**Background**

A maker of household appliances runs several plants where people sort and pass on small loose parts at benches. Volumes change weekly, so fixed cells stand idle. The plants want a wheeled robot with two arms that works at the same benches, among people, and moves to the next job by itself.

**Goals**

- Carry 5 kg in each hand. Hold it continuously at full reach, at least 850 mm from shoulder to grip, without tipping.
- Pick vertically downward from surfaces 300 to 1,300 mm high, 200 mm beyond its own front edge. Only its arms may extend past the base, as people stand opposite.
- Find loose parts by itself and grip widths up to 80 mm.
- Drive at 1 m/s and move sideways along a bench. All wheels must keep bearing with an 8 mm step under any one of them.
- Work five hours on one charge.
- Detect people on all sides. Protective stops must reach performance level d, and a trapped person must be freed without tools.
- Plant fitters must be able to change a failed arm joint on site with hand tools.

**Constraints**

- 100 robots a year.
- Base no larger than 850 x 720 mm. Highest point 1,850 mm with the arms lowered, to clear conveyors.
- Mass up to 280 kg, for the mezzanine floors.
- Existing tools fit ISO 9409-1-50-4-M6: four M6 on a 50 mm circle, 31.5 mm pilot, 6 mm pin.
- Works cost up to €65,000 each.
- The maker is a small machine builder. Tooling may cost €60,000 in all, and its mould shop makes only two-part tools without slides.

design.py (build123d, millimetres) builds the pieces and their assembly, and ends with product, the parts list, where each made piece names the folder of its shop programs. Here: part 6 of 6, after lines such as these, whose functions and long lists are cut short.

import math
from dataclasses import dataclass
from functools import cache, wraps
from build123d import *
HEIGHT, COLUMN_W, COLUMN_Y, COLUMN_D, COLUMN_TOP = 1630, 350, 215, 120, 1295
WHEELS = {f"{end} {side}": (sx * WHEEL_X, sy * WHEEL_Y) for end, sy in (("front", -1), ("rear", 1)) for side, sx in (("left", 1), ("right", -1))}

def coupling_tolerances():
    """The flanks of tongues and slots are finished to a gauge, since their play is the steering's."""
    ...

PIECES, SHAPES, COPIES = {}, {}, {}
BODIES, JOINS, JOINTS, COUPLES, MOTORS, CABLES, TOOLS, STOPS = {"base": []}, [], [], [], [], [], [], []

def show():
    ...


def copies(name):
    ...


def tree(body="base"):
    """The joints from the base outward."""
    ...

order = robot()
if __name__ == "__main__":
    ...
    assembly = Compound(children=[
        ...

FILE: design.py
        *copies("Waist idle bearing outer ring"),  # Waist idle bearing outer ring
        *copies("Waist axle"),  # Waist axle
        *copies("Waist cheek"),  # Waist cheek
        *copies("Cap screw M8x20"),  # Cap screw M8x20
        *copies("Cheek cover"),  # Cheek cover
        *copies("Chest web"),  # Chest web
        *copies("Cable bush 20x4"),  # Cable bush 20x4
        *copies("Rear belly cover"),  # Rear belly cover
        *copies("Rear chest cover"),  # Rear chest cover
        *copies("Grommet"),  # Grommet
        *copies("Access cover"),  # Access cover
        *copies("Shoulder bearing housing"),  # Shoulder bearing housing
        *copies("Shoulder crossed roller inner ring"),  # Shoulder crossed roller inner ring
        *copies("Shoulder crossed roller outer ring"),  # Shoulder crossed roller outer ring
        *copies("Shoulder lip seal"),  # Shoulder lip seal
        *copies("Shoulder output flange"),  # Shoulder output flange
        *copies("Cable bush 16x4.5"),  # Cable bush 16x4.5
        *copies("Shoulder gear housing"),  # Shoulder gear housing
        *copies("Shoulder friction shim"),  # Shoulder friction shim
        *copies("Shoulder clamp plate"),  # Shoulder clamp plate
        *copies("Shoulder flexspline"),  # Shoulder flexspline
        *copies("Shoulder wire tube"),  # Shoulder wire tube
        *copies("Cap screw M4x16"),  # Cap screw M4x16
        *copies("Shoulder circular spline"),  # Shoulder circular spline
        *copies("Shoulder motor shaft"),  # Shoulder motor shaft
        *copies("Shoulder rotor"),  # Shoulder rotor
        *copies("Shoulder ball bearing inner ring"),  # Shoulder ball bearing inner ring
        *copies("Shoulder ball bearing outer ring"),  # Shoulder ball bearing outer ring
        *copies("Shoulder tube bearing inner ring"),  # Shoulder tube bearing inner ring
        *copies("Shoulder tube bearing outer ring"),  # Shoulder tube bearing outer ring
        *copies("Shoulder tube seal"),  # Shoulder tube seal
        *copies("Shoulder motor housing"),  # Shoulder motor housing
        *copies("Shoulder stator"),  # Shoulder stator
        *copies("Bearing retainer 32"),  # Bearing retainer 32
        *copies("Shoulder wave washer"),  # Shoulder wave washer
        *copies("Shoulder end plate"),  # Shoulder end plate
        *copies("Shoulder brake body"),  # Shoulder brake body
        *copies("Shoulder brake disc"),  # Shoulder brake disc
        *copies("Standoff M3x14"),  # Standoff M3x14
        *copies("Shoulder wave generator"),  # Shoulder wave generator
        *copies("Shoulder motor encoder ring"),  # Shoulder motor encoder ring
        *copies("Cap screw M4x50"),  # Cap screw M4x50
        *copies("Shoulder output encoder ring"),  # Shoulder output encoder ring
        *copies("Shoulder drive board"),  # Shoulder drive board
        *copies("Bus clip"),  # Bus clip
        *copies("Cable bush 14x6"),  # Cable bush 14x6
        *copies("Standoff M3x5"),  # Standoff M3x5
        *copies("Elbow bearing housing"),  # Elbow bearing housing
        *copies("Elbow crossed roller inner ring"),  # Elbow crossed roller inner ring
        *copies("Elbow crossed roller outer ring"),  # Elbow crossed roller outer ring
        *copies("Elbow lip seal"),  # Elbow lip seal
        *copies("Elbow output flange"),  # Elbow output flange
        *copies("Cable bush 14x4.5"),  # Cable bush 14x4.5
        *copies("Elbow gear housing"),  # Elbow gear housing
        *copies("Elbow friction shim"),  # Elbow friction shim
        *copies("Elbow clamp plate"),  # Elbow clamp plate
        *copies("Elbow flexspline"),  # Elbow flexspline
        *copies("Elbow wire tube"),  # Elbow wire tube
        *copies("Cap screw M3x14"),  # Cap screw M3x14
        *copies("Elbow circular spline"),  # Elbow circular spline
        *copies("Elbow motor shaft"),  # Elbow motor shaft
        *copies("Elbow rotor"),  # Elbow rotor
        *copies("Elbow ball bearing inner ring"),  # Elbow ball bearing inner ring
        *copies("Elbow ball bearing outer ring"),  # Elbow ball bearing outer ring
        *copies("Elbow tube bearing inner ring"),  # Elbow tube bearing inner ring
        *copies("Elbow tube bearing outer ring"),  # Elbow tube bearing outer ring
        *copies("Elbow tube seal"),  # Elbow tube seal
        *copies("Elbow motor housing"),  # Elbow motor housing
        *copies("Elbow stator"),  # Elbow stator
        *copies("Elbow wave washer"),  # Elbow wave washer
        *copies("Elbow end plate"),  # Elbow end plate
        *copies("Elbow brake body"),  # Elbow brake body
        *copies("Elbow brake disc"),  # Elbow brake disc
        *copies("Standoff M2x13"),  # Standoff M2x13
        *copies("Elbow wave generator"),  # Elbow wave generator
        *copies("Elbow motor encoder ring"),  # Elbow motor encoder ring
        *copies("Cap screw M3x45"),  # Cap screw M3x45
        *copies("Elbow output encoder ring"),  # Elbow output encoder ring
        *copies("Elbow drive board"),  # Elbow drive board
        *copies("Cap screw M2x6"),  # Cap screw M2x6
        *copies("Cable bush 12x6"),  # Cable bush 12x6
        *copies("Standoff M2x4"),  # Standoff M2x4
        *copies("Wrist bearing housing"),  # Wrist bearing housing
        *copies("Wrist crossed roller inner ring"),  # Wrist crossed roller inner ring
        *copies("Wrist crossed roller outer ring"),  # Wrist crossed roller outer ring
        *copies("Wrist lip seal"),  # Wrist lip seal
        *copies("Wrist output flange"),  # Wrist output flange
        *copies("Cable bush 10x4.5"),  # Cable bush 10x4.5
        *copies("Wrist gear housing"),  # Wrist gear housing
        *copies("Wrist friction shim"),  # Wrist friction shim
        *copies("Wrist clamp plate"),  # Wrist clamp plate
        *copies("Wrist flexspline"),  # Wrist flexspline
        *copies("Wrist wire tube"),  # Wrist wire tube
        *copies("Wrist circular spline"),  # Wrist circular spline
        *copies("Wrist motor shaft"),  # Wrist motor shaft
        *copies("Wrist rotor"),  # Wrist rotor
        *copies("Wrist ball bearing inner ring"),  # Wrist ball bearing inner ring
        *copies("Wrist ball bearing outer ring"),  # Wrist ball bearing outer ring
        *copies("Wrist tube bearing inner ring"),  # Wrist tube bearing inner ring
        *copies("Wrist tube bearing outer ring"),  # Wrist tube bearing outer ring
        *copies("Wrist tube seal"),  # Wrist tube seal
        *copies("Wrist motor housing"),  # Wrist motor housing
        *copies("Wrist stator"),  # Wrist stator
        *copies("Bearing retainer 27"),  # Bearing retainer 27
        *copies("Wrist wave washer"),  # Wrist wave washer
        *copies("Wrist end plate"),  # Wrist end plate
        *copies("Wrist brake body"),  # Wrist brake body
        *copies("Wrist brake disc"),  # Wrist brake disc
        *copies("Standoff M2x12"),  # Standoff M2x12
        *copies("Wrist wave generator"),  # Wrist wave generator
        *copies("Wrist motor encoder ring"),  # Wrist motor encoder ring
        *copies("Cap screw M3x40"),  # Cap screw M3x40
        *copies("Wrist output encoder ring"),  # Wrist output encoder ring
        *copies("Wrist drive board"),  # Wrist drive board
        *copies("Cable bush 8x6"),  # Cable bush 8x6
        *copies("Cap screw M4x14"),  # Cap screw M4x14
        *copies("Shoulder housing"),  # Shoulder housing
        *copies("Shoulder coupling ring"),  # Shoulder coupling ring
        *copies("Bus grommet 28"),  # Bus grommet 28
        *copies("Cap screw M3x25"),  # Cap screw M3x25
        *copies("Cap screw M4x22"),  # Cap screw M4x22
        *copies("Barrel blanking ring"),  # Barrel blanking ring
        *copies("Upper arm fork"),  # Upper arm fork
        *copies("Elbow coupling ring"),  # Elbow coupling ring
        *copies("Cap screw M3x18"),  # Cap screw M3x18
        *copies("Elbow housing"),  # Elbow housing
        *copies("Cap screw M4x30"),  # Cap screw M4x30
        *copies("Fork blanking ring"),  # Fork blanking ring
        *copies("Shoulder rear cap"),  # Shoulder rear cap
        *copies("Shoulder cap gasket"),  # Shoulder cap gasket
        *copies("Countersunk screw M3x5"),  # Countersunk screw M3x5
        *copies("Cap screw M4x20"),  # Cap screw M4x20
        *copies("Bus grommet 18"),  # Bus grommet 18
        *copies("Shoulder cover"),  # Shoulder cover
        *copies("Elbow rear cap"),  # Elbow rear cap
        *copies("Elbow cap gasket"),  # Elbow cap gasket
        *copies("Countersunk screw M2x4"),  # Countersunk screw M2x4
        *copies("Forearm fork"),  # Forearm fork
        *copies("Elbow cover"),  # Elbow cover
        *copies("Cap screw M3x12"),  # Cap screw M3x12
        *copies("Wrist bracket"),  # Wrist bracket
        *copies("Bus grommet 11"),  # Bus grommet 11
        *copies("Wrist housing"),  # Wrist housing
        *copies("Wrist cap"),  # Wrist cap
        *copies("Cap screw M2.5x8"),  # Cap screw M2.5x8
        *copies("Wrist cover"),  # Wrist cover
        *copies("Tool flange"),  # Tool flange
        *copies("Cap screw M3x8"),  # Cap screw M3x8
        *copies("Bus grommet 20"),  # Bus grommet 20
        *copies("Camera bracket"),  # Camera bracket
        *copies("Wrist camera"),  # Wrist camera
        *copies("Wrist camera window"),  # Wrist camera window
        *copies("Wrist camera plug"),  # Wrist camera plug
        *copies("Force sensor"),  # Force sensor
        *copies("Gripper plate"),  # Gripper plate
        *copies("Cap screw M6x12"),  # Cap screw M6x12
        *copies("Gripper body"),  # Gripper body
        *copies("Gripper tray"),  # Gripper tray
        *copies("Gripper motor"),  # Gripper motor
        *copies("Gripper motor shaft"),  # Gripper motor shaft
        *copies("Cap screw M4x65"),  # Cap screw M4x65
        *copies("Jaw rail"),  # Jaw rail
        *copies("Jaw carriage"),  # Jaw carriage
        *copies("Gripper jaw"),  # Gripper jaw
        *copies("Jaw plate"),  # Jaw plate
        *copies("Countersunk screw M3x8"),  # Countersunk screw M3x8
        *copies("Button screw M3x5"),  # Button screw M3x5
        *copies("Gripper pinion"),  # Gripper pinion
        *copies("Standoff M3x19"),  # Standoff M3x19
        *copies("Gripper lid"),  # Gripper lid
        *copies("Gripper finger"),  # Gripper finger
        *copies("Finger pad"),  # Finger pad
        *copies("Lead connector"),  # Lead connector
        *copies("Neck yoke"),  # Neck yoke
        *copies("Cable bush 14x4"),  # Cable bush 14x4
        *copies("Head arm"),  # Head arm
        *copies("Head plate"),  # Head plate
        *copies("Cap screw M4x12"),  # Cap screw M4x12
        *copies("Head camera"),  # Head camera
        *copies("Head bezel"),  # Head bezel
        *copies("Display"),  # Display
        *copies("Face window"),  # Face window
        *copies("Head shell"),  # Head shell
        *copies("Front belly cover"),  # Front belly cover
        *copies("Front chest cover"),  # Front chest cover
        *copies("Chest strip"),  # Chest strip
    ])

    product = {
        "name": "Wheeled two-arm mobile manipulator robot",
        "yearly": 100,
        "pieces": PIECES,
        "bodies": BODIES,
        # Every screw in metal has medium thread locker; those in the joints are of class 12.9
        "joins": JOINS,
        # Each range is the joint's own; the controller keeps arms and head clear of column and chest.
        "joints": tree(),
        "stops": STOPS,
        "couples": COUPLES,
        "drives": MOTORS,
        # With 5 kg and the arm level at full stretch, either shoulder gear bears 94 N m against its rated 87; their motors, and every other drive, stay within theirs.
        "tools": TOOLS,
        "slings": [[copy, "base", "carriage"] for copy in ("Lower bellows-1", "Upper bellows-1")],
        "rolls": {"along": [0, -1, 0], "wheels": [[f"{corner} wheel", f"Hub motor wheel-{k}"] for k, corner in enumerate(WHEELS, 1)]},
        # Rails: battery 48 V, 100 A -> main fuse 80 A -> isolator -> two contactors in series -> bus terminal, with the brake chopper across it.
        #   The charging socket goes to the pack's protected charging input; its pilot contact locks the drives.
        #   48 V, 80 A: four steering actuators (3 A each), four hub motors (6 A each), lift motor (14 A at its peak force), each with its own
        #   driver and encoder, and, but for the steering, its brake; each on one cable of supply, standby, CAN and enable from the bus terminal.
        #   48 V, 50 A: red and black trunk cores of 6 mm2 to the chest terminal; from there the waist's board (fuse 20 A slow), the two neck
        #   actuators (1.5 A each, own drivers) and one bus an arm from board to board, to the force sensor, and from that to the gripper's
        #   motor (1.5 A, own driver and brake). As far as the shoulder's second board it has 1.5 mm2 on XT30 sockets (15 A, 30 A peak) behind
        #   a fuse of 15 A slow. That board's own fuse of 8 A slow feeds the rest: two cores of 0.5 mm2 a pole, each in its own contact of
        #   two Pico-Lock side by side (13 A). The crimped contacts go into their housings after threading. The controller holds an arm
        #   to 700 W, and what lies beyond its shoulder to 12 A for a second and 6 A in the mean.
        #   48 V, 6 A: enable fuse, ahead of the contactors -> safety relay -> enable line (fused 2 A for each arm in the chest terminal).
        #   24 V, 12 A: converter behind the isolator, ahead of the contactors -> vision computer, motion controller, safety relay, fan;
        #   the scanners and the dome camera are fed along their data cables.
        #   24 V, 3 A: standby line from that converter, fused in the bus terminal, 0.5 mm2 in the violet trunk cable, 1 A for each arm -> the camera
        #   hub, and controller, CAN and encoders of every drive, which so stay on through a stop. It returns by the 0 V cores, which nothing switches.
        #   5 V, 3.6 A: the camera hub's own converter -> head camera, display, both wrist cameras (1.8 A). The blue trunk cable carries data only.
        # CAN: four lines from the motion controller's four ports: base, left arm, right arm, and waist with neck; the last three run in the
        #   violet trunk cable. A line goes out to each drive and back, and is looped on in the terminal, so it has no stubs; it has
        #   120 ohm in the controller and in its last plug, and nowhere else
        # Each cartridge's board drives its motor by three leads (peak: waist 21.7 A, shoulder 12.3 A, elbow 9.7 A, wrist 7.3 A),
        #   switches its brake, and reads the winding's thermistor and both encoder rings.
        # Both stop buttons, both scanners' OSSD pairs and the safety mat go to the safety relay. It drops both contactors, and opens the 48 V
        #   enable line, which feeds the bought drives' safe torque off and brakes, and every board's gate drivers and brake: the bridges
        #   block and the brakes close whatever the bus holds. In its lowest 80 mm the lift runs at 30 mm/s, so it stops within the mat's give.
        # Brake release: the selector names one arm joint, the waist, the wheels or the lift. While the release button is held, the relay closes the
        #   enable line alone, whatever stops, scanners and mat say. The contactors stay open, and only that brake opens: the wheels roll, and a joint
        #   is moved by hand against its shorted windings, which keep it from falling. The lift would sink, so for it the relay mutes mat and
        #   scanners instead, not the stop buttons, and it runs upward only, at 30 mm/s.
        # The main switch goes to the motion controller's wake input.
        "cables": CABLES,
        "order": order,
        "tolerances": coupling_tolerances(),
        "show": show(),
        "spec": {"grams": 230000, "size": [None, None, HEIGHT], "volts": 48, "watts": 400, "run_hours": 5},
    }
